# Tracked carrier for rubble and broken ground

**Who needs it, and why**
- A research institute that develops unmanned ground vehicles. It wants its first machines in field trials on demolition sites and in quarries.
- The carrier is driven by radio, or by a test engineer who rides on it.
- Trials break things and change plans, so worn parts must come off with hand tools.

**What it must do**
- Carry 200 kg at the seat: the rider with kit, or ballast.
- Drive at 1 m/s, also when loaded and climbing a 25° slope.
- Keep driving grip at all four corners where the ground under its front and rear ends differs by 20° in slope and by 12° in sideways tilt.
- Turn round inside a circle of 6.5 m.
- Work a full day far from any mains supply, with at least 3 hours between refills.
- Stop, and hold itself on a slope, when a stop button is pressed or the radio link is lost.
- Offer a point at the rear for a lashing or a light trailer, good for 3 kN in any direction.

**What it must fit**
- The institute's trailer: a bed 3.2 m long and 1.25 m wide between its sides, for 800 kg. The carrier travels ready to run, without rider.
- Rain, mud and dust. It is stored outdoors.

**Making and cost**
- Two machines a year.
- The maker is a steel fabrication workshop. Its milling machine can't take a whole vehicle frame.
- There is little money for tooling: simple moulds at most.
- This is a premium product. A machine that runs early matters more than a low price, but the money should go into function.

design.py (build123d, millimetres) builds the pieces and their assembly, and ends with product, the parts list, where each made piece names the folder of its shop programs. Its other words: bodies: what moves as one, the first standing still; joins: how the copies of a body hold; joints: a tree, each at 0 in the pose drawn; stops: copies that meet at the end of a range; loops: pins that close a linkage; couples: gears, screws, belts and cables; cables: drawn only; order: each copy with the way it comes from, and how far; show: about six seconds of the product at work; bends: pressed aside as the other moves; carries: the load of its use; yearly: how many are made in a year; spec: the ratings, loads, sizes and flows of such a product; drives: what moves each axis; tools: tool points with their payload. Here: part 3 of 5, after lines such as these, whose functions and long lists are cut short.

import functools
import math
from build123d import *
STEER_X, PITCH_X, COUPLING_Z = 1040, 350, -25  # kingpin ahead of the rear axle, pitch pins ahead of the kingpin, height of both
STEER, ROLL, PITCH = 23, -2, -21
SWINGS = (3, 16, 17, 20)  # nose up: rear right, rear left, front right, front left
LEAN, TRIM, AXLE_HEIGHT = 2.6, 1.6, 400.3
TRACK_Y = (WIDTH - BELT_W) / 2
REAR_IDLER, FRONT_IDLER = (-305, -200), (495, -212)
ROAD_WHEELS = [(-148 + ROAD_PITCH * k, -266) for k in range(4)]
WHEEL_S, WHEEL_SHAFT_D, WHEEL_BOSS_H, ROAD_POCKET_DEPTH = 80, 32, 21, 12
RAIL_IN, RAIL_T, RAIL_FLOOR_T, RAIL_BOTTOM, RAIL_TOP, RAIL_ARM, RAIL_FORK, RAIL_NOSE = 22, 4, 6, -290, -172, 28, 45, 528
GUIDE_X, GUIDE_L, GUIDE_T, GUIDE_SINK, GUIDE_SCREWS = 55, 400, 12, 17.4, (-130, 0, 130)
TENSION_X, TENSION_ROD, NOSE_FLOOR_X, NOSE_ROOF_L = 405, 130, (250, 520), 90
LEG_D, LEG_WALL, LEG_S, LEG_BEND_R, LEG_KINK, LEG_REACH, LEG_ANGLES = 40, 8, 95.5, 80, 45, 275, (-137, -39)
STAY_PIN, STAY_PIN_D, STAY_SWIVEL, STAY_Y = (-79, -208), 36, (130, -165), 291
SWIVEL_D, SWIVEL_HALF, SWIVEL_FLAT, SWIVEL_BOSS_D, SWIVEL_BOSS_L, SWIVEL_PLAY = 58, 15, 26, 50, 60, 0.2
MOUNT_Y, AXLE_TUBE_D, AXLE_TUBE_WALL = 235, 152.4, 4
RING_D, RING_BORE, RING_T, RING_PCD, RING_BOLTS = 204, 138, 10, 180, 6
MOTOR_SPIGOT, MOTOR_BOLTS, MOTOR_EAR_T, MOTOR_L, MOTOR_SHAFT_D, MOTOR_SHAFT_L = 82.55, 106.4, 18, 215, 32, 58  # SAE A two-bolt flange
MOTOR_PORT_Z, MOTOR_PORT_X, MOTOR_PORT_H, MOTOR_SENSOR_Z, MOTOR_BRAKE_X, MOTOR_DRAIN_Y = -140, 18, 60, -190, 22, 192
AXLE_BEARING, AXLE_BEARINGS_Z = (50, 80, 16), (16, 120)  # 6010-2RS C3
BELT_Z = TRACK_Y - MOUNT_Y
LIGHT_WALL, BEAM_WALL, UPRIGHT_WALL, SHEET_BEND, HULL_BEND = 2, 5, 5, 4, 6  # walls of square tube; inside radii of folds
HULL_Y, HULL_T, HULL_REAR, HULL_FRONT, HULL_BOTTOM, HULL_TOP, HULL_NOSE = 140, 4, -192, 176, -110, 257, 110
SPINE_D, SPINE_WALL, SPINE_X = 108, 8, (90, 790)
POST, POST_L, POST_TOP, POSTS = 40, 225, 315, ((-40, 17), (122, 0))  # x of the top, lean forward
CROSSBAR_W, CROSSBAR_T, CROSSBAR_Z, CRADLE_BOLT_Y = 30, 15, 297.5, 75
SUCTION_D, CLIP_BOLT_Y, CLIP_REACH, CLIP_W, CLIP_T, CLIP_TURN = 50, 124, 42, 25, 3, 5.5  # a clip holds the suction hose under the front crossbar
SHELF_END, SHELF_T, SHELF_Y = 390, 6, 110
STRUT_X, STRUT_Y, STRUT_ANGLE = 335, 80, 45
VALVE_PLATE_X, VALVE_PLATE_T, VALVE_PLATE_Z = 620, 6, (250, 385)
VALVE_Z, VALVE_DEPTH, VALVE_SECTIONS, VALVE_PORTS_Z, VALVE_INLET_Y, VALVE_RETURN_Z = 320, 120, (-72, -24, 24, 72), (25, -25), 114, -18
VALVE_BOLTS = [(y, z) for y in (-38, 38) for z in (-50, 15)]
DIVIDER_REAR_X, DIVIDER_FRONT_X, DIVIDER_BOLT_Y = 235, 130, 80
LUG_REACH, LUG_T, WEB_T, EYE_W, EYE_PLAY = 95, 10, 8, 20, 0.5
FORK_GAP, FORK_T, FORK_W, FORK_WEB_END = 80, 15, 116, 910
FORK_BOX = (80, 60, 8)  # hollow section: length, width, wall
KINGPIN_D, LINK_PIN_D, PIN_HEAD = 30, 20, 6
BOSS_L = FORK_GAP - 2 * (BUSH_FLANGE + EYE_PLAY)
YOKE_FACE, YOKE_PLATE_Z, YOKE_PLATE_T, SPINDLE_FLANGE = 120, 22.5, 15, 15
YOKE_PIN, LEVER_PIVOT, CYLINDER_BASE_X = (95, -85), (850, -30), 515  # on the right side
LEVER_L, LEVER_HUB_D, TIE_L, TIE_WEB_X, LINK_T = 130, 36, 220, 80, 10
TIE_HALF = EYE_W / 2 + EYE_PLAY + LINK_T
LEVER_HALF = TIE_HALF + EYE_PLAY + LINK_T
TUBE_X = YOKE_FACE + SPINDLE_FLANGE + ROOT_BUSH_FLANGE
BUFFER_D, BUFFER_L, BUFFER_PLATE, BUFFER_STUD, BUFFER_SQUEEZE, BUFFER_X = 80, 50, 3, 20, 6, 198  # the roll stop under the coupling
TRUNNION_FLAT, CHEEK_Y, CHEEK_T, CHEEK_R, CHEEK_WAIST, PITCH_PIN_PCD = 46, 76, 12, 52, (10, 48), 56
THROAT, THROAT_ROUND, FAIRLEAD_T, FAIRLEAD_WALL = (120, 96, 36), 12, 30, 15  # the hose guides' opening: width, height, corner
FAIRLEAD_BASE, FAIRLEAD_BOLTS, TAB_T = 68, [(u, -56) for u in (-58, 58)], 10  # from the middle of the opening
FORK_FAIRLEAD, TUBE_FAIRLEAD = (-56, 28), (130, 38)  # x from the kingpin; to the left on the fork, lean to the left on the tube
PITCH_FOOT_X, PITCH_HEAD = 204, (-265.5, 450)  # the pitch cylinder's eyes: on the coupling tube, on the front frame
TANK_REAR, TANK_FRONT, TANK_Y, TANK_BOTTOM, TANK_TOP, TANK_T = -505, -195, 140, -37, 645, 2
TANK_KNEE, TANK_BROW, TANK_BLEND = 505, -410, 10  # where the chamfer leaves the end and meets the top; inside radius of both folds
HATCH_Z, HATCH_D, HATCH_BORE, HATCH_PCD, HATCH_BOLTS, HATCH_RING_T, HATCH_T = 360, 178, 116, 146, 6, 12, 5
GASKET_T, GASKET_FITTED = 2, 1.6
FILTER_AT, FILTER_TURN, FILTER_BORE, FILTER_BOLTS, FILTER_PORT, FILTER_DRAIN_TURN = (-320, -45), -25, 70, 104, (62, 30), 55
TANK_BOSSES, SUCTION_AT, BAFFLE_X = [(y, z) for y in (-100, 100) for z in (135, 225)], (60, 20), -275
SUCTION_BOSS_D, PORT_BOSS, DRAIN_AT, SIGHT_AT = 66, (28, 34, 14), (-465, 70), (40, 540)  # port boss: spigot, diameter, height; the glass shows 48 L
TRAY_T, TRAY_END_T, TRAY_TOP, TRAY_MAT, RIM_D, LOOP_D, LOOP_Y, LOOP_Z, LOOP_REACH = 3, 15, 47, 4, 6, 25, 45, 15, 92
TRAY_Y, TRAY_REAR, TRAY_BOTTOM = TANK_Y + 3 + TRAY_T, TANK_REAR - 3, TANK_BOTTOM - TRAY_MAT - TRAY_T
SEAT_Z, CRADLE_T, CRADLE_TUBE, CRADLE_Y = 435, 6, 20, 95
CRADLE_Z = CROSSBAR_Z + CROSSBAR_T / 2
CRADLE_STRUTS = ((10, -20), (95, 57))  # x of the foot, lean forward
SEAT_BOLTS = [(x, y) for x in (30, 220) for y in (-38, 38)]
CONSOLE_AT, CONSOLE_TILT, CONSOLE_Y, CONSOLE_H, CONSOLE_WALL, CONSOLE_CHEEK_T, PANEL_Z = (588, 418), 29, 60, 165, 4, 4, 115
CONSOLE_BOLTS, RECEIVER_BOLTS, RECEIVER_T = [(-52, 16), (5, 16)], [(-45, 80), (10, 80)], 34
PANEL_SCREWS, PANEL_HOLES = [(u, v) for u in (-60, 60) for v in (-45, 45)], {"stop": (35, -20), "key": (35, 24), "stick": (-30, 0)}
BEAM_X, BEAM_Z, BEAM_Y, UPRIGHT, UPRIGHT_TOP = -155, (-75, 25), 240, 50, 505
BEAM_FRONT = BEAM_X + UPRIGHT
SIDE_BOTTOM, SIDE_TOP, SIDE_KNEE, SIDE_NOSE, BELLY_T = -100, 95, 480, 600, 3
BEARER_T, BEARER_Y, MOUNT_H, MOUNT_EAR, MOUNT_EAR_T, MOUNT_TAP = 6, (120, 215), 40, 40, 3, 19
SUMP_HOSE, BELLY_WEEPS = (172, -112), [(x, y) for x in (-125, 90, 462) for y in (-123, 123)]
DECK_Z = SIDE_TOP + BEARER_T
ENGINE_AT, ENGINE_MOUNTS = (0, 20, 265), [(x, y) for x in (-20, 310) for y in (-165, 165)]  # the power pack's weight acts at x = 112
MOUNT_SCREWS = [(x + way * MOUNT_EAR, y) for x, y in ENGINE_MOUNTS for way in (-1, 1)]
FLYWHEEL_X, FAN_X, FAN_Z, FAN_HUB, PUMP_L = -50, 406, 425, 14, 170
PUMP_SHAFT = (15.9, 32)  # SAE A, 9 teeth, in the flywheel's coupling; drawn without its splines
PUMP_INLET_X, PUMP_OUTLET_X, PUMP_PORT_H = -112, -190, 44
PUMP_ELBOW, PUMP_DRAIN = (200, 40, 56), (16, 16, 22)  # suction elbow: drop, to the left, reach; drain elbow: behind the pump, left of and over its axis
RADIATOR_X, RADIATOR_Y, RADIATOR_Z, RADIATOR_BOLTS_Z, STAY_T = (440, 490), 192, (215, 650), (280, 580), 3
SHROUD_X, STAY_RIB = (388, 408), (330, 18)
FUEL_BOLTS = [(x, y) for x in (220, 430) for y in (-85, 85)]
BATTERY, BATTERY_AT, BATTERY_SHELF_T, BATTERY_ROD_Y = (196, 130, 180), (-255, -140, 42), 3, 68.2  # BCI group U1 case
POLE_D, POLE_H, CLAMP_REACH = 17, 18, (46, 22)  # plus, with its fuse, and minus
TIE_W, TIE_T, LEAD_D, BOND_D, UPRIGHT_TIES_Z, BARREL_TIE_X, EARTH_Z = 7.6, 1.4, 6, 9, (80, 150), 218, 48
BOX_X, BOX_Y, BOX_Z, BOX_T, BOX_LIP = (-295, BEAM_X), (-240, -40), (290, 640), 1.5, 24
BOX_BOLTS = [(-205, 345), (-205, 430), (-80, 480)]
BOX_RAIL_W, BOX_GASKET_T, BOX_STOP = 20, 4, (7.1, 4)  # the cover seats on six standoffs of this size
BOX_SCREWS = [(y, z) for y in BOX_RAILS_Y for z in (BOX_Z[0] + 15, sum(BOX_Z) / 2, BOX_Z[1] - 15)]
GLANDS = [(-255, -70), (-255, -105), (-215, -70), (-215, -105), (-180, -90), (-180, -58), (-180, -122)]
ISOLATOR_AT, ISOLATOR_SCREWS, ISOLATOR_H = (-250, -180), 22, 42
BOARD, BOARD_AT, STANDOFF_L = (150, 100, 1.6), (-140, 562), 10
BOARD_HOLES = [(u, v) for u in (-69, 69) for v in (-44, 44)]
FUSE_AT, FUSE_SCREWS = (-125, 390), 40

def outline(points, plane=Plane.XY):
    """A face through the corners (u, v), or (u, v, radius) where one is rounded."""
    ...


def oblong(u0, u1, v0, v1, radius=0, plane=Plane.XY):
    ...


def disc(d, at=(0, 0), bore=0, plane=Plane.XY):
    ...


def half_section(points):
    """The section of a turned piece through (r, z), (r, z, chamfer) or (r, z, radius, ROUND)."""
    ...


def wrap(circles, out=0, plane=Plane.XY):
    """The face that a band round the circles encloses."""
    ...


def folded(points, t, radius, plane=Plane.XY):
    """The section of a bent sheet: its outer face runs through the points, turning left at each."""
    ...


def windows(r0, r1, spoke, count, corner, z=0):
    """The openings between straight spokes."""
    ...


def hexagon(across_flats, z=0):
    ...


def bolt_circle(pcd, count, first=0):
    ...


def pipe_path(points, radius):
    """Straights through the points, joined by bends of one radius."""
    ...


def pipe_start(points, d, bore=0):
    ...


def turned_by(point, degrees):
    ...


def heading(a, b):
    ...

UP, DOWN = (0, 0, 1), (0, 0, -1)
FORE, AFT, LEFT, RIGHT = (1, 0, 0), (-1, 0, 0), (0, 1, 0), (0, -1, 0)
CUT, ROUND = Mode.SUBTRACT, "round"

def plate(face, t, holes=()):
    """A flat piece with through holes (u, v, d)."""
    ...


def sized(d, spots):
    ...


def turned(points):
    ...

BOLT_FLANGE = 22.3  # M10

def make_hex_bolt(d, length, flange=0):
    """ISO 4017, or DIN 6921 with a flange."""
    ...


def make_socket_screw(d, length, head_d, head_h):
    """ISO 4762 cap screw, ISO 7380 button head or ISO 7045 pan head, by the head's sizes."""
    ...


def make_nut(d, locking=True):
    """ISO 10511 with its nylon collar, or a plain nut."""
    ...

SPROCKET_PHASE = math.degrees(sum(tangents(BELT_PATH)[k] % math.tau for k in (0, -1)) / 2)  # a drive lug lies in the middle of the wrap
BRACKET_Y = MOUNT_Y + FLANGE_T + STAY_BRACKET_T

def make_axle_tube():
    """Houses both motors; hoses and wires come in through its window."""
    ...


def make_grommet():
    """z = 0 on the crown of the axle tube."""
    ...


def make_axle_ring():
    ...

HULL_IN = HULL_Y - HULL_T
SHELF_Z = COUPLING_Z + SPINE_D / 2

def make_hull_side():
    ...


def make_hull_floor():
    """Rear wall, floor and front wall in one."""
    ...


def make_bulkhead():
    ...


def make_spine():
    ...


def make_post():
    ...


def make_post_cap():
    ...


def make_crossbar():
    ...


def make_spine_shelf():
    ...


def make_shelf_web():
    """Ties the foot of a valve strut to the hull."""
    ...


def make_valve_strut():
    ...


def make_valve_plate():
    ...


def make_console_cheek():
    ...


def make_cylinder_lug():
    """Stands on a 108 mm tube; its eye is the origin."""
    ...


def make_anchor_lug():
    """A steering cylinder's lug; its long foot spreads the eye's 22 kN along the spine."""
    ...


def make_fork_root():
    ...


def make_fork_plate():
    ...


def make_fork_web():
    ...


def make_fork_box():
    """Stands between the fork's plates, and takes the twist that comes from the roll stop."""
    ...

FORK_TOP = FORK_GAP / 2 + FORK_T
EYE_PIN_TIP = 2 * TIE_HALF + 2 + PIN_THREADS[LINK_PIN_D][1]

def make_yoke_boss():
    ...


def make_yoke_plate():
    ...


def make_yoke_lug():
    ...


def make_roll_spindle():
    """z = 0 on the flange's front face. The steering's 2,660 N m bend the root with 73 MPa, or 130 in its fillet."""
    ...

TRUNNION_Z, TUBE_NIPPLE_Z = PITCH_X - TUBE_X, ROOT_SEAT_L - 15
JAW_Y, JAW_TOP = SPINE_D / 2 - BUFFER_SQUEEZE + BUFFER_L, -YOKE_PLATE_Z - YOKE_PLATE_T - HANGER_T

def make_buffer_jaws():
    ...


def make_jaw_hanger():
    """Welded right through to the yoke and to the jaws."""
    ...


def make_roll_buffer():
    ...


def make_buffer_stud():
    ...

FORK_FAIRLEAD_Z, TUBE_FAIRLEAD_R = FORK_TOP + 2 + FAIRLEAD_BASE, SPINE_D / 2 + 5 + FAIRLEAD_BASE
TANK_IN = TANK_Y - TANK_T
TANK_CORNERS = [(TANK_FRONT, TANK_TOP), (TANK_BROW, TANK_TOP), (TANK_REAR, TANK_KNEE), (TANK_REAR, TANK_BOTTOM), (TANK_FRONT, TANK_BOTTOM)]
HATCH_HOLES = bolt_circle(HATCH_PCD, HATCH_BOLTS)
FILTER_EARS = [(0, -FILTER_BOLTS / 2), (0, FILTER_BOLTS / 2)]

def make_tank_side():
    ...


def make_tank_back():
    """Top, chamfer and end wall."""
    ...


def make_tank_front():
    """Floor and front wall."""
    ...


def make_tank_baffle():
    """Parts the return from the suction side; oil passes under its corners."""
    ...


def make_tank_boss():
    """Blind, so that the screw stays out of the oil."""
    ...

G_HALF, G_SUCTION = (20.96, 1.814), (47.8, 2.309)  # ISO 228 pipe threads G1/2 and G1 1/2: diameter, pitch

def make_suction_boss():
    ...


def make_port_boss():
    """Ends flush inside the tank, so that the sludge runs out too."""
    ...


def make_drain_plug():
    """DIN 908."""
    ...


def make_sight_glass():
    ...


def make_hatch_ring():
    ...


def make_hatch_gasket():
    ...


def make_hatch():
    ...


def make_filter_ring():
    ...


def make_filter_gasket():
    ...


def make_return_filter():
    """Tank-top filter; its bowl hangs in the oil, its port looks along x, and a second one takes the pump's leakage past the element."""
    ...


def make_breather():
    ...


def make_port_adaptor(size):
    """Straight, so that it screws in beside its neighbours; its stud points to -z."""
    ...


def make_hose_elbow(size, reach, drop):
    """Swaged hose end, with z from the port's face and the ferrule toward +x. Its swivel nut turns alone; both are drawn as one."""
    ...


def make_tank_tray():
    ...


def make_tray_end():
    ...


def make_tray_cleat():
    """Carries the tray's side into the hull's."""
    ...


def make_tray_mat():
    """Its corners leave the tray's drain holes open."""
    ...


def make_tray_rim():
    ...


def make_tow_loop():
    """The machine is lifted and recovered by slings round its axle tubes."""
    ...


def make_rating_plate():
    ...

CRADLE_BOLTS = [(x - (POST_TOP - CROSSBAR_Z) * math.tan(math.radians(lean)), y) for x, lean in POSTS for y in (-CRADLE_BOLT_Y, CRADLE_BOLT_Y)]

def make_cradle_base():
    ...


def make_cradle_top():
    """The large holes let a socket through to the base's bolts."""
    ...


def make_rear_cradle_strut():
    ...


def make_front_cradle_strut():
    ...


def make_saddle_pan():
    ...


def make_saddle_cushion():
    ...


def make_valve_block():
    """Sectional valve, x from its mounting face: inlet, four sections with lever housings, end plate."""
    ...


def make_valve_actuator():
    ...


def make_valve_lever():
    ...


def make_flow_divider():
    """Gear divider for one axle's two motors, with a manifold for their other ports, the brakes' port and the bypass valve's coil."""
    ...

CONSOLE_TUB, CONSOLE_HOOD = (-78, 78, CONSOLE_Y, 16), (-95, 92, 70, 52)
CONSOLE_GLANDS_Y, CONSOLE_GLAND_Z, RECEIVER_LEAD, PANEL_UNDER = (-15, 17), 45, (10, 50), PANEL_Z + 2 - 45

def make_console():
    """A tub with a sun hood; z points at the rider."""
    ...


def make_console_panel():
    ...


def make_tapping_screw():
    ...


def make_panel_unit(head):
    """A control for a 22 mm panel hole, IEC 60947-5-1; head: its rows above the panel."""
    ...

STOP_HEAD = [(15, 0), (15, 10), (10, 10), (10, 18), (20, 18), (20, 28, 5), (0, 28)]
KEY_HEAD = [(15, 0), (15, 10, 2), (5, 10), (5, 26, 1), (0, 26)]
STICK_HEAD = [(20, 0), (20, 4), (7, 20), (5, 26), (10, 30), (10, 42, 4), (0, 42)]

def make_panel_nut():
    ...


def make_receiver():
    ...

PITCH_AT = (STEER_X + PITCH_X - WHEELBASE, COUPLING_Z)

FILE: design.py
def make_bearer():
    """Carries the engine's mounts and the radiator; welded to the upright, it is the upper flange of the front body."""
    inner, outer, upright = *BEARER_Y, BEAM_Y - UPRIGHT
    corners = [(BEAM_X, inner), (SIDE_NOSE, inner, 5), (SIDE_NOSE, outer, 30), (BEAM_FRONT + 55, outer, 20), (BEAM_FRONT + 20, upright, 20), (BEAM_X, upright)]
    return plate(outline(corners), BEARER_T, [(x, y, 8) for x, y in MOUNT_SCREWS if y > 0])


RADIATOR_MID = sum(RADIATOR_X) / 2
STAY_SLOPE = (SIDE_NOSE - 45, 260), (RADIATOR_X[1] - 10, 615)


def make_radiator_stay():
    corners = [(RADIATOR_X[0] + 5, DECK_Z), (SIDE_NOSE - 45, DECK_Z), (*STAY_SLOPE[0], 40), (*STAY_SLOPE[1], 10), (RADIATOR_X[0] + 5, STAY_SLOPE[1][1], 10)]
    return plate(outline(corners), STAY_T, [(RADIATOR_MID, z, 9) for z in RADIATOR_BOLTS_Z])


def make_stay_rib():
    """Stands on the sloping edge of a radiator stay."""
    length, width = STAY_RIB
    return plate(oblong(10, 10 + length, -width / 2, width / 2), STAY_T)


SHELF_REAR, SHELF_SIDES = BATTERY_AT[0] - BATTERY[0] / 2 - BATTERY_SHELF_T - 0.3, (BATTERY_AT[1] - BATTERY_ROD_Y - 12, BATTERY_AT[1] + BATTERY_ROD_Y + 10)
BATTERY_RODS = [(BATTERY_AT[0], BATTERY_AT[1] + y) for y in (-BATTERY_ROD_Y, BATTERY_ROD_Y)]
SHELF_UNDER = BATTERY_AT[2] - BATTERY_SHELF_T


def make_battery_shelf():
    with BuildPart() as shelf:
        section = folded([(SHELF_REAR, SHELF_UNDER + 18), (SHELF_REAR, SHELF_UNDER), (BEAM_X, SHELF_UNDER)], BATTERY_SHELF_T, SHEET_BEND, Plane.XZ.offset(-SHELF_SIDES[0]))
        extrude(section, SHELF_SIDES[1] - SHELF_SIDES[0], dir=LEFT)
        for at in BATTERY_RODS:
            extrude(disc(6.6, at), BATTERY_AT[2], mode=CUT)
    return shelf.part


def make_shelf_edge():
    return plate(outline([(SHELF_REAR, SHELF_UNDER - 12), (BEAM_X, SHELF_UNDER - 12), (BEAM_X, SHELF_UNDER + 10), (SHELF_REAR, SHELF_UNDER + 10)]), BATTERY_SHELF_T)


def make_shelf_brace():
    return plate(outline([(BEAM_X, -45), (BEAM_X, -18), (BEAM_X - 45, SHELF_UNDER), (BEAM_X - 67, SHELF_UNDER)]), WEB_T)


def make_battery():
    length, width, height = BATTERY
    with BuildPart() as battery:
        extrude(outline([(-length / 2, 0, 5), (length / 2, 0, 5), (length / 2, height), (-length / 2, height)], Plane.XZ), width / 2 - 2, both=True)
        extrude(oblong(-length / 2, length / 2, -width / 2, width / 2, 2, Plane.XY.offset(height - 22)), 22)
        for at in BATTERY_POLES:
            extrude(disc(POLE_D, at, plane=Plane.XY.offset(height)), POLE_H)
    return battery.part


BATTERY_POLES = [(-72, -38), (72, -38)]


def make_pole_clamp(reach):
    """With its insulating boot; the lead leaves along y."""
    with BuildPart() as clamp:
        extrude(wrap([(0, 0, 15), (0, reach - 10, 10)]), POLE_H + 3, dir=UP)
        extrude(disc(POLE_D), POLE_H + 0.5, mode=CUT)
    return clamp.part


def make_cable_tie(circles):
    with BuildPart() as tie:
        extrude(wrap(circles, TIE_T), TIE_W / 2, both=True)
        extrude(wrap(circles), TIE_W / 2, both=True, mode=CUT)
    return tie.part


UPRIGHT_CORNER, UPRIGHT_LEAD, BARREL_LEAD = UPRIGHT / 2 - 2 * UPRIGHT_WALL, (UPRIGHT + BOND_D) / 2, 25 + LEAD_D / 2
ROUND_UPRIGHT = [(UPRIGHT_LEAD, 0, BOND_D / 2)] + [(u * UPRIGHT_CORNER, v * UPRIGHT_CORNER, 2 * UPRIGHT_WALL) for u, v in ((1, 1), (-1, 1), (-1, -1), (1, -1))]
ROUND_BARREL = [(0, 0, 25), (BARREL_LEAD, 0, LEAD_D / 2)]


def make_battery_bar():
    return plate(oblong(-12, 12, -BATTERY_ROD_Y - 10, BATTERY_ROD_Y + 10, 6), 4, [(0, y, 6.6) for y in (-BATTERY_ROD_Y, BATTERY_ROD_Y)])


# ---- Engine: its origin lies on the crankshaft, over the front axle
ENGINE_FEET = [(x, y - ENGINE_AT[1]) for x, y in ENGINE_MOUNTS]
FOOT_Z, FOOT_T = DECK_Z + MOUNT_H - ENGINE_AT[2], 10
MANIFOLD_Y, MANIFOLD_Z, MANIFOLD_X, MANIFOLD_END = 115, 215, (50, 90), 280  # the inlet manifold begins at the first x, the exhaust at the second
GLOW_Y, GLOW_Z, GLOW_X, SUMP_COCK = -68, 276, (90, 180, 270), (SUMP_HOSE[0], -40, -152)


def make_engine():
    """Three-cylinder diesel: flywheel housing, block, sump, head, rocker cover, manifolds, glow plugs, starter, pulleys and feet."""
    across = Plane.YZ.offset
    fan = FAN_Z - ENGINE_AT[2]
    with BuildPart() as engine:
        revolve(outline([(FLYWHEEL_X, 0), (FLYWHEEL_X, 75), (-15, 128, 10), (20, 128), (20, 0)]), Axis.X)
        extrude(outline([(-100, -70, 15), (100, -70, 15), (100, 40, 40), (72, 90, 40), (72, 190), (-72, 190), (-72, 90, 40), (-100, 40, 40)], across(20)), 320)
        extrude(outline([(-85, -70), (-70, -140, 20), (70, -140, 20), (85, -70)], across(70)), 250)
        extrude(oblong(28, 332, -82, 82, 12, Plane.XY.offset(190)), 72)
        extrude(oblong(-52, 52, 230, 322, 26, across(45)), 270)
        extrude(disc(42, (260, 0)), 340)
        extrude(wrap([(0, 0, 80), (0, fan, 45), (-60, 70, 50)], plane=across(340)), 22, dir=FORE)
        extrude([disc(112, plane=across(362)), disc(80, (0, fan), plane=across(362))], 24)
        extrude(disc(30, (0, fan), plane=across(386)), FAN_X - FAN_HUB - 386)
        for way, x in zip((-1, 1), MANIFOLD_X):
            extrude(oblong(way * 80, way * (MANIFOLD_Y + 22), MANIFOLD_Z - 22, MANIFOLD_Z + 22, 14, across(x)), MANIFOLD_END - x, dir=FORE)
        extrude([disc(12, (x, GLOW_Y), plane=Plane.XY.offset(GLOW_Z)) for x in GLOW_X], -20)
        extrude(oblong(GLOW_X[0] - 8, GLOW_X[-1] + 8, GLOW_Y - 7, GLOW_Y + 7, 3, Plane.XY.offset(GLOW_Z)), -2)
        extrude(disc(20, SUMP_COCK[:2], plane=Plane.XY.offset(SUMP_COCK[2])), 20)
        extrude(disc(76, (-128, -20), plane=across(10)), 70)
        extrude(disc(72, (170, 10), plane=Plane.XZ), 180)
        extrude(oblong(-102, -60, 115, 145, 0, across(290)), 30)
        for x, y in ENGINE_FEET:
            way = math.copysign(1, y)
            foot = [(way * 88, -40), (way * 88, FOOT_Z), (y + way * 22, FOOT_Z), (y + way * 22, FOOT_Z + FOOT_T), (way * 102, FOOT_Z + FOOT_T), (way * 102, -40)]
            extrude(outline(foot, across(x)), 24, both=True)
            extrude(disc(11, (x, y), plane=Plane.XY.offset(FOOT_Z)), FOOT_T, mode=CUT)
        extrude(disc(MOTOR_SPIGOT, plane=across(FLYWHEEL_X)), 8, mode=CUT)
        extrude(disc(PUMP_SHAFT[0] + 0.1, plane=across(FLYWHEEL_X)), PUMP_SHAFT[1] + 3, mode=CUT)
        for ear in PUMP_EARS:
            extrude(disc(10, ear, plane=across(FLYWHEEL_X)), 22, mode=CUT)
    return engine.part


PUMP_EARS = [(-MOTOR_BOLTS / 2, 0), (MOTOR_BOLTS / 2, 0)]
ALTERNATOR_AT = (225, -155, 130)


def make_alternator():
    with BuildPart() as alternator:
        revolve(half_section([(0, 0), (40, 0, 4), (53, 18), (53, 112, 6), (12, 112), (12, 137), (30, 137), (30, 158), (0, 158)]), Axis.Z)
        extrude(windows(18, 34, 7, 8, 2), 5, dir=UP, mode=CUT)
    return alternator.part


GOVERNOR_AT = (130, -72, 128)


def make_governor():
    """Moves the injection pump's rack."""
    with BuildPart() as governor:
        extrude(oblong(-34, 34, -24, 24, 6), 30)
        extrude(disc(40, (10, 0)), 44)
    return governor.part


def make_fan():
    """Its tips stay 11 mm from the shroud and 19 from the core; the mounts' stops let it move by 7."""
    blade = Rot(X=25) * outline([(30, -16), (143, -32, 14), (143, 32, 14), (30, 16)], Plane.XY.offset(-1.5))
    with BuildPart() as fan:
        extrude(disc(84), FAN_HUB, both=True)
        for k in range(6):
            extrude(Rot(Z=60 * k) * blade, 3)
    return fan.part


PULLEYS = [(0, 0, 56), (0, FAN_Z - ENGINE_AT[2], 40), (*ALTERNATOR_AT[1:], 30)]


def make_fan_belt():
    with BuildPart() as belt:
        extrude(wrap(PULLEYS, 7), 10, dir=UP)
        extrude(wrap(PULLEYS), 10, dir=UP, mode=CUT)
    return belt.part


def make_belt_guard():
    """Closes the fan belt in, with 3 mm round each pulley. Pan, lid and the sliding end at the alternator are drawn as one; the lid comes off once radiator and fan are unbolted."""
    with BuildPart() as guard:
        extrude(wrap(PULLEYS, 14), 20, dir=UP)
        extrude(wrap(PULLEYS, 12.5, Plane.XY.offset(1.5)), 17, dir=UP, mode=CUT)
        extrude([disc(2 * (r + 3), (y, z)) for y, z, r in PULLEYS], 20, dir=UP, mode=CUT)
    return guard.part


MUFFLER_D, MUFFLER_AT, MUFFLER_X, MUFFLER_STAY_X = 100, (295, 115), (-135, 165), 35  # outboard of the left upright
TAIL_D, TAIL_X, TAIL_L, TAIL_DIP = 32, -190, 85, 15
GUARD_GAP, GUARD_EDGES, SHIELD_X, SHIELD_Y, SHIELD_Z, SHIELD_T = 8, (160, 320), 65, (82, 160), (175, 258), 1.5  # the guard's edges lie at these angles


def make_muffler():
    """It hangs on its pipe and on a stay from the cylinder head. The tail blows out to the left and a little down, clear of hoses, track and rider."""
    (y, z), (back, front), outlet, across = MUFFLER_AT, MUFFLER_X, MANIFOLD_X[1] + 35, Plane.YZ.offset
    pipe = [(outlet, MANIFOLD_Y + 22, MANIFOLD_Z), (outlet, y, MANIFOLD_Z), (outlet, y, z)]
    reach, dip = turned_by((TAIL_L, 0), -TAIL_DIP)
    tail = [(back + 5, y, z), (TAIL_X, y, z), (TAIL_X, y + reach, z + dip)]
    with BuildPart() as muffler:
        extrude(disc(MUFFLER_D, MUFFLER_AT, plane=across(back)), front - back)
        fillet(muffler.edges().filter_by(GeomType.CIRCLE), 12)
        extrude(disc(MUFFLER_D + 5, MUFFLER_AT, plane=across(back + 14)), 22)  # the end cap laps over the can
        extrude([hexagon(10).moved(across(back).location * Pos(y + u, z + v)) for u, v in bolt_circle(62, 3, 30)], -4)
        extrude(disc(44, MUFFLER_AT, plane=across(back)), -12)
        sweep(pipe_start(pipe, 34), pipe_path(pipe, 45))
        extrude(oblong(outlet - 34, outlet + 34, MANIFOLD_Z - 20, MANIFOLD_Z + 20, 12, Plane.XZ.offset(-pipe[0][1])), 8, dir=LEFT)
        extrude(outline([(SHIELD_Y[0], 200), (y - 20, z + 25), (y - 20, z + 50), (SHIELD_Y[0], 225)], across(MUFFLER_STAY_X)), 8, dir=FORE)
        sweep(pipe_start(tail, TAIL_D, TAIL_D - 4), pipe_path(tail, 38))
    return muffler.part


def make_muffler_guard():
    """Stainless half shell on four stand-offs; it screens hoses, upright and track from the can."""
    r, (back, front) = MUFFLER_D / 2 + GUARD_GAP, MUFFLER_X
    with BuildPart() as guard:
        revolve(Rot(Z=GUARD_EDGES[0]) * oblong(r, r + 1, back + 18, front, 0, Plane.XZ), Axis.Z, GUARD_EDGES[1] - GUARD_EDGES[0])
        for angle in (GUARD_EDGES[0] + 25, GUARD_EDGES[1] - 25):
            extrude([Rot(Z=angle) * disc(12, (0, z), plane=Plane.YZ.offset(r + 0.5)) for z in (back + 60, front - 40)], -GUARD_GAP - 0.5)
    return guard.part


def make_heat_shield():
    """Stainless sheet over exhaust manifold and pipe; it keeps their glow and their hot air from the air cleaner."""
    (low, high), (inner, outer) = SHIELD_Z, SHIELD_Y
    with BuildPart() as shield:
        extrude(folded([(MANIFOLD_END, high), (SHIELD_X, high), (SHIELD_X, low)], SHIELD_T, SHEET_BEND, Plane.XZ.offset(-inner)), outer - inner, dir=LEFT)
    return shield.part


AIR_CLEANER_AT = (-28, 295)


def make_air_cleaner():
    with BuildPart() as cleaner:
        revolve(half_section([(0, -90), (19, -90), (19, -60), (55, -60, 8), (55, 90), (59, 90), (59, 135, 12), (0, 135)]), Axis.Z)
        extrude(oblong(0, 56, 35, 50, 0, Plane.XY.offset(-30)), 60)
    return cleaner.part


def make_intake_hose():
    """Moulded hose from the air cleaner to the inlet manifold."""
    x, z = AIR_CLEANER_AT
    path = [(x, -90, z), (x, -160, z), (115, -160, z + 42), (255, -MANIFOLD_Y, z - 20), (255, -MANIFOLD_Y, MANIFOLD_Z + 22)]
    with BuildPart() as hose:
        sweep(pipe_start(path, 44, 36), pipe_path(path, 50))
    return hose.part


INLET_Z = PUMP_INLET_X - FLYWHEEL_X
INLET_PATH = [(0, -36, INLET_Z), (0, -70, INLET_Z), (PUMP_ELBOW[1], -PUMP_ELBOW[0], INLET_Z), (PUMP_ELBOW[1], -PUMP_ELBOW[0], INLET_Z - PUMP_ELBOW[2])]
LEAK_PATH = [(*PUMP_DRAIN[1:], 1 - PUMP_L), (*PUMP_DRAIN[1:], -PUMP_L - PUMP_DRAIN[0]), (PUMP_DRAIN[1] + 12, -12, -PUMP_L - PUMP_DRAIN[0])]


def make_pump():
    """Axial piston pump, along -z from its SAE A flange. The regulator lies on top; the elbow of the inlet looks toward the coupling, that of the case drain down."""
    with BuildPart() as pump:
        extrude(disc(MOTOR_SPIGOT - 0.05), 6)
        extrude(disc(PUMP_SHAFT[0]), PUMP_SHAFT[1])
        extrude(wrap([(*PUMP_EARS[1], 12), (0, 2, 44), (*PUMP_EARS[0], 12), (0, -2, 44)]), 14, dir=DOWN)
        extrude(disc(76), -40)
        extrude(oblong(-44, 44, -41, 41, 20, Plane.XY.offset(-30)), 30 - PUMP_L)
        extrude(oblong(-34, 10, 22, 64, 4, Plane.XY.offset(-100)), 100 - PUMP_L)
        extrude(disc(30, (0, PUMP_OUTLET_X - FLYWHEEL_X), plane=Plane.XZ), PUMP_PORT_H)
        sweep(pipe_start(INLET_PATH, 46), pipe_path(INLET_PATH, 46))
        sweep(pipe_start(LEAK_PATH, 20), pipe_path(LEAK_PATH, 14))
        for at in PUMP_EARS:
            extrude(disc(11, at), -14, mode=CUT)
    return pump.part


def make_engine_mount():
    """Its two steel halves interlock: they end the engine's movement after 3 mm each way, and hold it if the rubber tears."""
    with BuildPart() as mount:
        revolve(half_section([(0, 0), (25, 0), (25, 24), (19, MOUNT_H - 5), (19, MOUNT_H), (5, MOUNT_H), (5, MOUNT_H - MOUNT_TAP), (0, MOUNT_H - MOUNT_TAP)]), Axis.Z)
        extrude(wrap([(MOUNT_EAR, 0, 11), (0, 1, 25), (-MOUNT_EAR, 0, 11), (0, -1, 25)]), MOUNT_EAR_T, dir=UP)
        with Locations((-MOUNT_EAR, 0), (MOUNT_EAR, 0)):
            Hole(4.5)
    return mount.part


RADIATOR_CAP_Y = -110

def make_radiator():
    """Water and oil cooler side by side, with the fan's shroud."""
    (x0, x1), (z0, z1), across = RADIATOR_X, RADIATOR_Z, Plane.YZ.offset
    with BuildPart() as radiator:
        extrude(oblong(-RADIATOR_Y, RADIATOR_Y, z0, z1 - 30, 0, across(x0)), x1 - x0)
        extrude(oblong(x0 - 6, x1 + 6, z1 - 32, z1 + 25, 18, Plane.XZ), RADIATOR_Y - 2, both=True)
        extrude(disc(44, (RADIATOR_MID, RADIATOR_CAP_Y), plane=Plane.XY.offset(z1)), 42)
        loft([oblong(10 - RADIATOR_Y, RADIATOR_Y - 2, z0 + 20, z1 - 40, 30, across(x0)), oblong(ENGINE_AT[1] - 166, ENGINE_AT[1] + 166, FAN_Z - 166, FAN_Z + 166, 160, across(SHROUD_X[1]))])
        extrude(disc(320, (ENGINE_AT[1], FAN_Z), plane=across(SHROUD_X[0])), SHROUD_X[1] - SHROUD_X[0])
        extrude(disc(330, (ENGINE_AT[1], FAN_Z), plane=across(SHROUD_X[0])), 3)
        extrude(disc(312, (ENGINE_AT[1], FAN_Z), plane=across(x0)), SHROUD_X[0] - x0, mode=CUT)
        for k in range(12):
            extrude(oblong(15 - RADIATOR_Y, RADIATOR_Y - 15, z0 + 25 + 30 * k, z0 + 45 + 30 * k, 0, across(x1)), -5, mode=CUT)
        for way in (1, -1):
            for z in RADIATOR_BOLTS_Z:
                extrude(disc(8, (RADIATOR_MID, z), plane=Plane.XZ.offset(way * RADIATOR_Y)), -way * 16, mode=CUT)
    return radiator.part


def make_radiator_cap():
    return turned([(0, 0), (32, 0), (32, 8, 2), (20, 16), (0, 16)])


FUEL_FLOOR = SIDE_BOTTOM + BELLY_T


def make_fuel_tank():
    with BuildPart() as tank:
        extrude(outline([(185, FUEL_FLOOR, 12), (SIDE_KNEE - 8, FUEL_FLOOR, 20), (585, 32, 12), (585, 80, 12), (185, 80, 12)], Plane.XZ), 115, both=True)
        extrude(disc(44, (552, 40), plane=Plane.XY.offset(70)), 40)
        extrude(disc(58, (552, 40), plane=Plane.XY.offset(110)), 22)
        for at in FUEL_BOLTS:
            extrude(disc(8, at, plane=Plane.XY.offset(FUEL_FLOOR)), 16, mode=CUT)
    return tank.part


# ---- Control box
BOX_MID = sum(BOX_Y) / 2
STANDOFFS = [(BOARD_AT[0] + u, BOARD_AT[1] + v) for u, v in BOARD_HOLES]
FUSE_HOLES = [(FUSE_AT[0] + y, FUSE_AT[1]) for y in (-FUSE_SCREWS, FUSE_SCREWS)]
ISOLATOR_HOLES = [(ISOLATOR_AT[0], ISOLATOR_AT[1] + y) for y in (-ISOLATOR_SCREWS, ISOLATOR_SCREWS)]
BOX_LIP_X = BOX_X[0] + BOX_STOP[1]


def make_box_tray():
    """Floor, back and roof, with a lip at each end for the cover's screws."""
    (z0, z1), x1 = BOX_Z, BOX_X[1]
    path = [(BOX_LIP_X, z0 + BOX_LIP), (BOX_LIP_X, z0), (x1, z0), (x1, z1), (BOX_LIP_X, z1), (BOX_LIP_X, z1 - BOX_LIP)]
    with BuildPart() as tray:
        extrude(folded(path, BOX_T, BOX_T, Plane.XZ.offset(-BOX_MID)), (BOX_Y[1] - BOX_Y[0]) / 2 - BOX_T, both=True)
        for y, z, d in sized(5.5, BOX_BOLTS) + sized(4.2, STANDOFFS) + sized(4.5, FUSE_HOLES):
            extrude(disc(d, (y, z), plane=Plane.YZ.offset(x1)), -BOX_T, mode=CUT)
        for at in BOX_SCREWS[::3] + BOX_SCREWS[2::3]:
            extrude(disc(BOX_STOP[0], at, plane=Plane.YZ.offset(BOX_LIP_X)), BOX_T, mode=CUT)
        for x, y, d in sized(16.4, GLANDS) + [(*ISOLATOR_AT, 22.5)] + sized(4.5, ISOLATOR_HOLES):
            extrude(disc(d, (x, y), plane=Plane.XY.offset(z0)), BOX_T, mode=CUT)
    return tray.part


def make_box_rail():
    """Joins the two lips, and takes the cover's middle screw."""
    half = (BOX_Z[1] - BOX_Z[0]) / 2 - BOX_LIP
    return plate(oblong(-BOX_RAIL_W / 2, BOX_RAIL_W / 2, -half, half), BOX_T, [(0, 0, BOX_STOP[0])])


def make_box_side():
    return plate(oblong(BOX_LIP_X, BOX_X[1], *BOX_Z, 2 * BOX_T), BOX_T)


def make_box_cover():
    return plate(oblong(*BOX_Y, *BOX_Z, 2 * BOX_T), BOX_T, sized(4.5, BOX_SCREWS))


def make_box_gasket():
    """Closed-cell EPDM, squeezed from 4 to 2.5 mm; it fits tightly round the standoffs."""
    (y0, y1), (z0, z1), rail = BOX_Y, BOX_Z, BOX_T + BOX_RAIL_W
    with BuildPart() as gasket:
        extrude(oblong(y0 + 1, y1 - 1, z0 + 3, z1 - 3, 3), BOX_GASKET_T)
        extrude(oblong(y0 + rail, y1 - rail, z0 + BOX_LIP, z1 - BOX_LIP, 3), BOX_GASKET_T, mode=CUT)
        with Locations(*BOX_SCREWS):
            Hole(BOX_STOP[0] / 2)
    return gasket.part


def make_cover_standoff():
    return plate(disc(BOX_STOP[0], bore=4), BOX_STOP[1])


def make_standoff():
    return plate(disc(4.2, bore=3), STANDOFF_L)


def make_controller_board():
    length, width, t = BOARD
    return plate(oblong(-length / 2, length / 2, -width / 2, width / 2), t, sized(3.2, BOARD_HOLES))


def make_fuse_box():
    """Six blade fuses, and the relays of starter and glow plugs."""
    with BuildPart() as fuses:
        extrude(oblong(-52, 52, -36, 36, 5), 28)
        extrude(oblong(-46, 10, -30, 30, 4), 42)
        extrude([oblong(18, 46, v - 14, v + 14, 2) for v in (-16, 16)], 55)
        for u in (-FUSE_SCREWS, FUSE_SCREWS):
            extrude(disc(4, (u, 0)), 10, mode=CUT)
    return fuses.part


KEY_STEM = [(0, -16), (4, -16), (4, -6), (6, -6), (6, -2), (0, -2)]  # captive in the neck


def make_isolator():
    """Battery switch; its neck points to -z."""
    with BuildPart() as switch:
        extrude(wrap([(0, -ISOLATOR_SCREWS, 8), (1, 0, 20), (0, ISOLATOR_SCREWS, 8), (-1, 0, 20)]), 10, dir=UP)
        extrude(disc(34), ISOLATOR_H)
        extrude(oblong(-2, 20, -24, -2, 2, Plane.XY.offset(ISOLATOR_H - 12)), 12)  # the fuse of the fuse box's feed
        extrude(disc(22), -16)
        revolve(half_section(KEY_STEM), Axis.Z, mode=CUT)
        for y in (-ISOLATOR_SCREWS, ISOLATOR_SCREWS):
            extrude(disc(4, (0, y)), 10, mode=CUT)
    return switch.part


def make_isolator_key():
    with BuildPart() as key:
        revolve(half_section(KEY_STEM), Axis.Z)
        extrude(disc(14, plane=Plane.XY.offset(-16)), -5)
        extrude(oblong(-7.5, 7.5, -33, -18, 3, Plane.XZ), 3, both=True)
    return key.part


# ---- Where everything lies
def at(frame, point, way=UP, across=None):
    """A place in a frame: the piece's z along way, its x along across."""
    return frame * Location(Plane(origin=point, z_dir=way, x_dir=across))


def side(frame, y):
    """For a plate drawn in x and z, whose left face lies at y."""
    return frame * Pos(0, y, 0) * Rot(X=90)


def both_sides(frame, inner, t):
    return [side(frame, -inner), side(frame, inner + t)]


def cross(frame, x):
    """For a plate drawn in y and z, whose rear face lies at x."""
    return at(frame, (x, 0, 0), FORE, LEFT)


def slope(degrees):
    return math.cos(math.radians(degrees)), 0, math.sin(math.radians(degrees))


def along(places, z, flip=False):
    return [place * Pos(0, 0, z) * Rot(X=180 * flip) for place in places]


def spot(frame, point=(0, 0, 0)):
    return [round(v, 4) for v in (frame * Pos(point)).position]


def toward(frame, way):
    return [round(v, 7) for v in (frame * Pos(way)).position - frame.position]


SIDES = (-1, 1)  # right, left
REAR = Pos(0, 0, AXLE_HEIGHT) * Rot(X=LEAN) * Rot(Y=-TRIM)
LINKS = REAR * Pos(0, 0, COUPLING_Z)
YOKE = LINKS * Pos(STEER_X, 0, 0) * Rot(Z=STEER)
TUBE = YOKE * Rot(X=ROLL)
PITCH_AXIS = TUBE * Pos(PITCH_X, 0, 0) * Rot(Y=-PITCH)
FRONT = PITCH_AXIS * Pos(-PITCH_AT[0], 0, -PITCH_AT[1])
ENGINE = FRONT * Pos(ENGINE_AT)
VALVE = REAR * Pos(VALVE_PLATE_X + VALVE_PLATE_T, 0, VALVE_Z)
CONSOLE = REAR * Pos(CONSOLE_AT[0], 0, CONSOLE_AT[1]) * Rot(Y=-CONSOLE_TILT)
PANEL = CONSOLE * Pos(0, 0, PANEL_Z + 2)
FILTER = REAR * Pos(*FILTER_AT, TANK_TOP + HATCH_RING_T + GASKET_FITTED) * Rot(Z=FILTER_TURN)
HATCH = at(REAR, (TANK_REAR, 0, HATCH_Z), AFT, LEFT)
CHAMFER = heading(TANK_CORNERS[2], TANK_CORNERS[1])
RATING = at(REAR, ((TANK_REAR + TANK_BROW) / 2, 0, (TANK_KNEE + TANK_TOP) / 2), slope(CHAMFER + 90), slope(CHAMFER))
PCB = at(FRONT, (BOX_X[1] - STANDOFF_L, *BOARD_AT), AFT, RIGHT)
ISOLATOR = FRONT * Pos(*ISOLATOR_AT, BOX_Z[0] + BOX_T)
DIVIDERS = [REAR * Pos(DIVIDER_REAR_X, 0, SHELF_Z + SHELF_T), FRONT * Pos(DIVIDER_FRONT_X, 0, FUEL_FLOOR)]

CORNERS = [(body, k) for body in (REAR, FRONT) for k in SIDES]
UNITS = [(body * Pos(0, k * TRACK_Y, 0) * Rot(Y=-swing), k) for (body, k), swing in zip(CORNERS, SWINGS)]
MOUNTS = [at(body, (0, k * MOUNT_Y, 0), (0, k, 0), (-k, 0, 0)) for body, k in CORNERS]
AXLES = [at(unit, (0, -k * BELT_Z, 0), (0, k, 0), slope(SPROCKET_PHASE)) for unit, k in UNITS]
STATIONS = [REAR_IDLER, *ROAD_WHEELS, FRONT_IDLER]
WHEELS = [at(unit, (x, k * WHEEL_S, z), (0, k, 0), slope(7 * x)) for unit, _ in UNITS for x, z in STATIONS for k in SIDES]
IS_IDLER = [station in (REAR_IDLER, FRONT_IDLER) for _ in UNITS for station in STATIONS for _ in SIDES]
IDLERS, ROADS = ([place for place, idler in zip(WHEELS, IS_IDLER) if idler == wanted] for wanted in (True, False))
GUIDES = [at(unit, (GUIDE_X, 0, RAIL_BOTTOM), DOWN, FORE) for unit, _ in UNITS]
TENSIONERS = [at(unit, (TENSION_X, 0, FRONT_IDLER[1]), FORE, LEFT) for unit, _ in UNITS]
STAY_PINS = [at(unit, (STAY_PIN[0], k * (RAIL_IN + RAIL_T + 4), STAY_PIN[1]), (0, -k, 0)) for unit, k in UNITS]
STAY_EYES = [turned_by(STAY_PIN, swing) for swing in SWINGS]
STAYS = [at(body, (eye[0], k * STAY_Y, eye[1]), slope(heading(eye, STAY_SWIVEL)), slope(heading(eye, STAY_SWIVEL) - 90)) for (body, k), eye in zip(CORNERS, STAY_EYES)]
SWIVELS = [at(body, (STAY_SWIVEL[0], k * STAY_Y, STAY_SWIVEL[1]), (0, -k, 0), slope(heading(eye, STAY_SWIVEL))) for (body, k), eye in zip(CORNERS, STAY_EYES)]
SWIVEL_BOSSES = [at(body, (STAY_SWIVEL[0], k * BRACKET_Y, STAY_SWIVEL[1]), (0, -k, 0), slope(30)) for body, k in CORNERS]
AXLE_BEARINGS = [axle * Pos(0, 0, z) for axle in AXLES for z in AXLE_BEARINGS_Z]
SWING_HUBS = [at(unit, (0, -k * BELT_Z, 0), (0, k, 0), slope(sum(LEG_ANGLES) / 2)) for unit, k in UNITS]
LEGS = [at(unit, (0, k * LEG_S, 0), (0, -k, 0), slope(angle)) for unit, k in UNITS for angle in LEG_ANGLES]
TENSION_SIDES = [at(unit, (FRONT_IDLER[0], k * (RAIL_IN + RAIL_T), FRONT_IDLER[1]), (0, k, 0), FORE) for unit, _ in UNITS for k in SIDES]


def linkage(k):
    """Places of lever, tie rod, cylinder barrel and piston rod on one side, each at its rear pin, but the piston rod at its front one."""
    pivot, base = (LEVER_PIVOT[0], -k * LEVER_PIVOT[1]), (CYLINDER_BASE_X, k * LUG_REACH)
    x, y = turned_by((YOKE_PIN[0], -k * YOKE_PIN[1]), STEER)
    span = math.dist(pivot, (STEER_X + x, y))
    angle = heading(pivot, (STEER_X + x, y)) + k * math.degrees(math.acos((LEVER_L**2 + span**2 - TIE_L**2) / (2 * LEVER_L * span)))
    knee = [a + b for a, b in zip(pivot, turned_by((LEVER_L, 0), angle))]
    lie = ((pivot, angle), (knee, heading(knee, (STEER_X + x, y))), (base, heading(base, knee)), (knee, heading(base, knee)))
    return [LINKS * Pos(*point, 0) * Rot(Z=turn) for point, turn in lie]


LEVERS, TIES, BARRELS, RODS = (list(places) for places in zip(*map(linkage, SIDES)))
TIE_ENDS = [tie * Pos(TIE_L, 0, 0) for tie in TIES]
PITCH_EYES = [(FRONT * Pos(PITCH_HEAD[0], 0, PITCH_HEAD[1])).position, (TUBE * Pos(PITCH_FOOT_X, 0, LUG_REACH)).position]
PITCH_BARREL, PITCH_ROD = (at(Location(), eye, toward(TUBE, LEFT), (PITCH_EYES[1] - PITCH_EYES[0]).normalized()) for eye in PITCH_EYES)
LEVER_PINS, KNEE_PINS = along(LEVERS, FORK_TOP, True), along(TIES, LEVER_HALF, True)
EYE_PINS = along(TIE_ENDS + BARRELS, TIE_HALF, True) + along([PITCH_BARREL], -TIE_HALF) + along([PITCH_ROD], TIE_HALF, True)
PIN_ENDS = along(LEVER_PINS, 2 * FORK_TOP) + along(KNEE_PINS, 2 * LEVER_HALF) + along(EYE_PINS, 2 * TIE_HALF)
KINGPIN = YOKE * Pos(0, 0, FORK_TOP) * Rot(X=180)
SPINDLE, BARREL_TUBE = cross(YOKE, YOKE_FACE + SPINDLE_FLANGE), cross(TUBE, TUBE_X)
BUFFERS = [at(YOKE, (BUFFER_X, k * JAW_Y, JAW_TOP - BUFFER_D / 2), (0, -k, 0), FORE) for k in SIDES]
FAIRLEADS = [cross(LINKS * Pos(STEER_X, FORK_FAIRLEAD[1], FORK_FAIRLEAD_Z), FORK_FAIRLEAD[0]), cross(TUBE * Rot(X=-TUBE_FAIRLEAD[1]) * Pos(0, 0, TUBE_FAIRLEAD_R), TUBE_FAIRLEAD[0])]
FAIRLEAD_SEATS = [guide * Pos(u, v, z) * Rot(X=turn) for guide, z, turn in zip(FAIRLEADS, (FAIRLEAD_T, 0), (0, 180)) for u, v in FAIRLEAD_BOLTS]
CLIP_Z = CRADLE_Z - CROSSBAR_T - CLIP_T
CLIP_SEAT = REAR * Pos(CRADLE_BOLTS[2][0], CLIP_BOLT_Y, CLIP_Z) * Rot(Z=CLIP_TURN)
CLIP = at(CLIP_SEAT, (0, -CLIP_REACH, -SUCTION_D / 2), FORE, LEFT)
TRUNNIONS = [at(TUBE, (PITCH_X, k * TRUNNION_FLAT, 0), (0, k, 0)) for k in SIDES]
PITCH_PINS = [at(PITCH_AXIS, (0, k * (CHEEK_Y + CHEEK_T), 0), (0, k, 0), (-k, 0, 0)) for k in SIDES]
POST_TOPS = [at(REAR, (x, k * (HULL_Y + POST / 2), POST_TOP), slope(90 - lean), slope(-lean)) for x, lean in POSTS for k in SIDES]
VALVE_ELBOWS = [[at(VALVE, (VALVE_DEPTH, y, z), FORE, DOWN) for y in (*VALVE_SECTIONS, VALVE_INLET_Y)] for z in VALVE_PORTS_Z]
RETURN_ELBOW, SUCTION_ELBOW = at(FILTER, (FILTER_PORT[0], 0, FILTER_PORT[1]), FORE, DOWN), at(REAR, (HULL_REAR, *SUCTION_AT), FORE, UP)
ELBOWS = {"Long elbow": (G_HALF, 135, 132), "Short elbow": (G_HALF, 68, 88), "Return elbow": (G_HALF, 108, 65), "Suction elbow": (G_SUCTION, 86, 88)}  # thread, reach, drop
DRAIN, SIGHT = at(REAR, (*DRAIN_AT, TANK_BOTTOM), DOWN), at(REAR, (TANK_FRONT, *SIGHT_AT), FORE)
BOX_GLANDS = [at(FRONT, (x, y, BOX_Z[0]), DOWN) for x, y in GLANDS]
CONSOLE_GLANDS = [at(CONSOLE, (CONSOLE_TUB[0], y, CONSOLE_GLAND_Z), AFT) for y in CONSOLE_GLANDS_Y]
CONSOLE_SCREWS = [at(CONSOLE, (u, k * (CONSOLE_Y + CONSOLE_CHEEK_T), w), (0, k, 0)) for k in SIDES for u, w in CONSOLE_BOLTS]
RECEIVER = at(CONSOLE, (0, -CONSOLE_Y, 0), RIGHT, FORE)
BATTERY_TOP = BATTERY_AT[2] + BATTERY[2]
POLES = [FRONT * Pos(BATTERY_AT) * Pos(x, y, BATTERY[2]) for x, y in BATTERY_POLES]
BARREL_TIE, PITCH_TIE = at(BARRELS[0], (BARREL_TIE_X, 0, 0), FORE, (0, -1, 1)), at(PITCH_BARREL, (BARREL_TIE_X, 0, 0), FORE, DOWN)
RIB_SLOPE = heading(*STAY_SLOPE)
ANGLE_NIPPLES = [at(LINKS, (x, y, FORK_TOP + PIN_HEAD), UP, RIGHT) for x, y in ((STEER_X, 0), *[(LEVER_PIVOT[0], -k * LEVER_PIVOT[1]) for k in SIDES])]  # under the hoses
NIPPLES = (along(KNEE_PINS, -PIN_HEAD, True) + along(EYE_PINS, EYE_PIN_TIP) + along(PITCH_PINS, PIN_HEAD)
           + [at(BARREL_TUBE, (SPINE_D / 2, 0, TUBE_NIPPLE_Z), FORE)] + [at(boss, (SWIVEL_BOSS_D / 2, 0, SWIVEL_BOSS_L / 2), FORE) for boss in SWIVEL_BOSSES])

if __name__ == "__main__":
    flange_bolt = lambda length: make_hex_bolt(10, length, BOLT_FLANGE)
    copies = lambda piece, places: [place * piece for place in places]
    assembly = Compound(children=[
        *copies(make_hull_side(), both_sides(REAR, HULL_IN, HULL_T)),  # Hull side
        REAR * make_hull_floor(),  # Hull floor-1
        cross(REAR, SPINE_X[0] - SHELF_T) * make_bulkhead(),  # Bulkhead-1
        cross(LINKS, SPINE_X[0]) * make_spine(),  # Spine-1
        *copies(make_axle_tube(), [at(body, (0, 0, 0), RIGHT, FORE) for body in (REAR, FRONT)]),  # Axle tube
        at(REAR, (-AXLE_TUBE_D / 2, -MOTOR_DRAIN_Y, 0), AFT) * make_grommet(),  # Grommet-1
        *copies(make_axle_ring(), along(MOUNTS, -RING_T)),  # Axle ring
        *copies(make_post(), along(POST_TOPS, -POST_L)),  # Post
        *copies(make_post_cap(), POST_TOPS),  # Post cap
        *copies(make_crossbar(), [REAR * Pos(x, 0, CRADLE_Z - CROSSBAR_T) for x, _ in CRADLE_BOLTS[::2]]),  # Crossbar
        REAR * Pos(0, 0, SHELF_Z) * make_spine_shelf(),  # Spine shelf-1
        *copies(make_valve_strut(), [at(REAR, (STRUT_X, k * STRUT_Y, SHELF_Z + SHELF_T), slope(STRUT_ANGLE), slope(STRUT_ANGLE - 90)) for k in SIDES]),  # Valve strut
        *copies(make_shelf_web(), both_sides(REAR, STRUT_Y + POST / 2, HULL_T)),  # Shelf web
        cross(REAR, VALVE_PLATE_X) * make_valve_plate(),  # Valve plate-1
        *copies(make_console_cheek(), both_sides(REAR, CONSOLE_Y, CONSOLE_CHEEK_T)),  # Console cheek
        *copies(make_anchor_lug(), [at(LINKS, (CYLINDER_BASE_X, k * LUG_REACH, k * z), (0, 0, k), FORE) for k in SIDES for z in (-TIE_HALF, TIE_HALF - LUG_T)]),  # Anchor lug
        *copies(make_cylinder_lug(), both_sides(TUBE * Pos(PITCH_FOOT_X, 0, LUG_REACH), TIE_HALF - LUG_T, LUG_T)),  # Cylinder lug
        cross(LINKS, SPINE_X[1]) * make_fork_root(),  # Fork root-1
        *copies(make_fork_plate(), [LINKS * Pos(0, 0, z) for z in (-FORK_TOP, FORK_GAP / 2)]),  # Fork plate
        side(LINKS, WEB_T / 2) * make_fork_web(),  # Fork web-1
        LINKS * Pos(FORK_WEB_END + FORK_BOX[0] / 2, 0, -FORK_GAP / 2) * make_fork_box(),  # Fork box-1
        REAR * make_tank_tray(),  # Tank tray-1
        *copies(make_tray_cleat(), both_sides(REAR, HULL_Y, TRAY_Y - HULL_Y)),  # Tray cleat
        cross(REAR, TRAY_REAR - TRAY_END_T) * make_tray_end(),  # Tray end-1
        REAR * Pos(0, 0, TRAY_TOP + RIM_D / 2) * make_tray_rim(),  # Tray rim-1
        REAR * Pos(TRAY_REAR - TRAY_END_T, 0, LOOP_Z) * make_tow_loop(),  # Tow loop-1
        REAR * Pos(0, 0, TANK_BOTTOM - TRAY_MAT) * make_tray_mat(),  # Tray mat-1

        *copies(make_tank_side(), both_sides(REAR, TANK_IN, TANK_T)),  # Tank side
        REAR * make_tank_back(),  # Tank back-1
        REAR * make_tank_front(),  # Tank front-1
        cross(REAR * Pos(0, 0, TANK_BOTTOM + TANK_T), BAFFLE_X) * make_tank_baffle(),  # Tank baffle-1
        *copies(make_tank_boss(), [at(REAR, (TANK_FRONT, y, z), FORE) for y, z in TANK_BOSSES]),  # Tank boss
        at(REAR, (TANK_FRONT, *SUCTION_AT), FORE) * make_suction_boss(),  # Suction boss-1
        *copies(make_port_boss(), [DRAIN, SIGHT]),  # Port boss
        DRAIN * Pos(0, 0, PORT_BOSS[2]) * make_drain_plug(),  # Drain plug-1
        SIGHT * Pos(0, 0, PORT_BOSS[2]) * make_sight_glass(),  # Sight glass-1
        *copies(make_hex_bolt(8, 16), [at(REAR, (HULL_REAR + HULL_T, y, z), FORE) for y, z in TANK_BOSSES]),  # Tank bolt
        HATCH * make_hatch_ring(),  # Hatch ring-1
        HATCH * Pos(0, 0, HATCH_RING_T) * make_hatch_gasket(),  # Hatch gasket-1
        HATCH * Pos(0, 0, HATCH_RING_T + GASKET_FITTED) * make_hatch(),  # Hatch-1
        *copies(make_hex_bolt(8, 16), [HATCH * Pos(u, v, HATCH_RING_T + GASKET_FITTED + HATCH_T) for u, v in HATCH_HOLES]),  # Hatch bolt
        FILTER * Pos(0, 0, -HATCH_RING_T - GASKET_FITTED) * make_filter_ring(),  # Filter ring-1
        FILTER * Pos(0, 0, -GASKET_FITTED) * make_filter_gasket(),  # Filter gasket-1
        FILTER * make_return_filter(),  # Return filter-1
        FILTER * Pos(8, -4, 66) * make_breather(),  # Breather-1
        *copies(make_hex_bolt(8, 20), [FILTER * Pos(u, v, 8) for u, v in FILTER_EARS]),  # Filter bolt
        RETURN_ELBOW * make_hose_elbow(*ELBOWS["Return elbow"]),  # Return elbow-1
        SUCTION_ELBOW * make_hose_elbow(*ELBOWS["Suction elbow"]),  # Suction elbow-1
        SUCTION_ELBOW * make_port_adaptor(G_SUCTION),  # Suction adaptor-1
        RATING * make_rating_plate(),  # Rating plate-1

        REAR * Pos(0, 0, CRADLE_Z) * make_cradle_base(),  # Cradle base-1
        REAR * Pos(0, 0, SEAT_Z - CRADLE_T) * make_cradle_top(),  # Cradle top-1
        *copies(make_rear_cradle_strut(), [at(REAR, (x, k * CRADLE_Y, CRADLE_Z + CRADLE_T), slope(90 - lean), slope(-lean)) for x, lean in CRADLE_STRUTS[:1] for k in SIDES]),  # Rear cradle strut
        *copies(make_front_cradle_strut(), [at(REAR, (x, k * CRADLE_Y, CRADLE_Z + CRADLE_T), slope(90 - lean), slope(-lean)) for x, lean in CRADLE_STRUTS[1:] for k in SIDES]),  # Front cradle strut
        *copies(make_hex_bolt(8, 20), [REAR * Pos(x, y, CRADLE_Z + CRADLE_T) for x, y in CRADLE_BOLTS]),  # Cradle bolt
        REAR * Pos(0, 0, SEAT_Z) * make_saddle_pan(),  # Saddle pan-1
        REAR * Pos(0, 0, SEAT_Z) * make_saddle_cushion(),  # Saddle cushion-1
        *copies(make_hex_bolt(8, 16), [at(REAR, (x, y, SEAT_Z - CRADLE_T), DOWN) for x, y in SEAT_BOLTS]),  # Saddle bolt

        VALVE * make_valve_block(),  # Valve block-1
        *copies(make_valve_actuator(), [VALVE * Pos(VALVE_DEPTH / 2, y, -65) for y in VALVE_SECTIONS]),  # Valve actuator
        VALVE * Pos(48, VALVE_SECTIONS[-1], 108) * make_valve_lever(),  # Valve lever-1
        *copies(make_hex_bolt(8, 20), [at(VALVE, (-VALVE_PLATE_T, y, z), AFT) for y, z in VALVE_BOLTS]),  # Valve bolt
        *copies(make_hose_elbow(*ELBOWS["Long elbow"]), VALVE_ELBOWS[0]),  # Long elbow
        *copies(make_hose_elbow(*ELBOWS["Short elbow"]), VALVE_ELBOWS[1]),  # Short elbow
        *copies(make_port_adaptor(G_HALF), VALVE_ELBOWS[0] + VALVE_ELBOWS[1] + [RETURN_ELBOW]),  # Port adaptor
        *copies(make_flow_divider(), DIVIDERS),  # Flow divider
        *copies(make_hex_bolt(8, 20), [at(divider, (0, k * DIVIDER_BOLT_Y, -t), DOWN) for divider, t in zip(DIVIDERS, (SHELF_T, BELLY_T)) for k in SIDES]),  # Divider bolt
        CONSOLE * make_console(),  # Console-1
        CONSOLE * Pos(0, 0, PANEL_Z) * make_console_panel(),  # Console panel-1
        *copies(make_tapping_screw(), [PANEL * Pos(u, v, 0) for u, v in PANEL_SCREWS]),  # Panel screw
        PANEL * Pos(*PANEL_HOLES["stop"], 0) * make_panel_unit(STOP_HEAD),  # Stop button-1
        PANEL * Pos(*PANEL_HOLES["key"], 0) * make_panel_unit(KEY_HEAD),  # Key switch-1
        PANEL * Pos(*PANEL_HOLES["stick"], 0) * make_panel_unit(STICK_HEAD),  # Joystick-1
        *copies(make_panel_nut(), [PANEL * Pos(u, v, -8) for u, v in PANEL_HOLES.values()]),  # Panel nut
        *copies(make_socket_screw(5, 16, 9.5, 2.75), CONSOLE_SCREWS),  # Console screw
        *copies(make_nut(5), along(CONSOLE_SCREWS, -CONSOLE_CHEEK_T - CONSOLE_WALL, True)),  # Console nut
        RECEIVER * make_receiver(),  # Receiver-1
        *copies(make_socket_screw(4, 45, 7, 4), [RECEIVER * Pos(u, v, RECEIVER_T) for u, v in RECEIVER_BOLTS]),  # Receiver screw
        *copies(make_nut(4), [at(RECEIVER, (u, v, -CONSOLE_WALL), DOWN) for u, v in RECEIVER_BOLTS]),  # Receiver nut

        YOKE * Pos(0, 0, -BOSS_L / 2) * make_yoke_boss(),  # Yoke boss-1
        *copies(make_yoke_plate(), [YOKE * Pos(0, 0, z) for z in (-YOKE_PLATE_Z - YOKE_PLATE_T, YOKE_PLATE_Z)]),  # Yoke plate
        YOKE * Pos(0, 0, -EYE_W / 2) * make_yoke_lug(),  # Yoke lug-1
        YOKE * Pos(0, 0, JAW_TOP) * make_jaw_hanger(),  # Jaw hanger-1
        YOKE * Pos(0, 0, JAW_TOP - BUFFER_D) * make_buffer_jaws(),  # Buffer jaws-1
        *copies(make_roll_buffer(), BUFFERS),  # Roll buffer
        *copies(make_buffer_stud(), BUFFERS),  # Buffer stud
        SPINDLE * make_roll_spindle(),  # Roll spindle-1
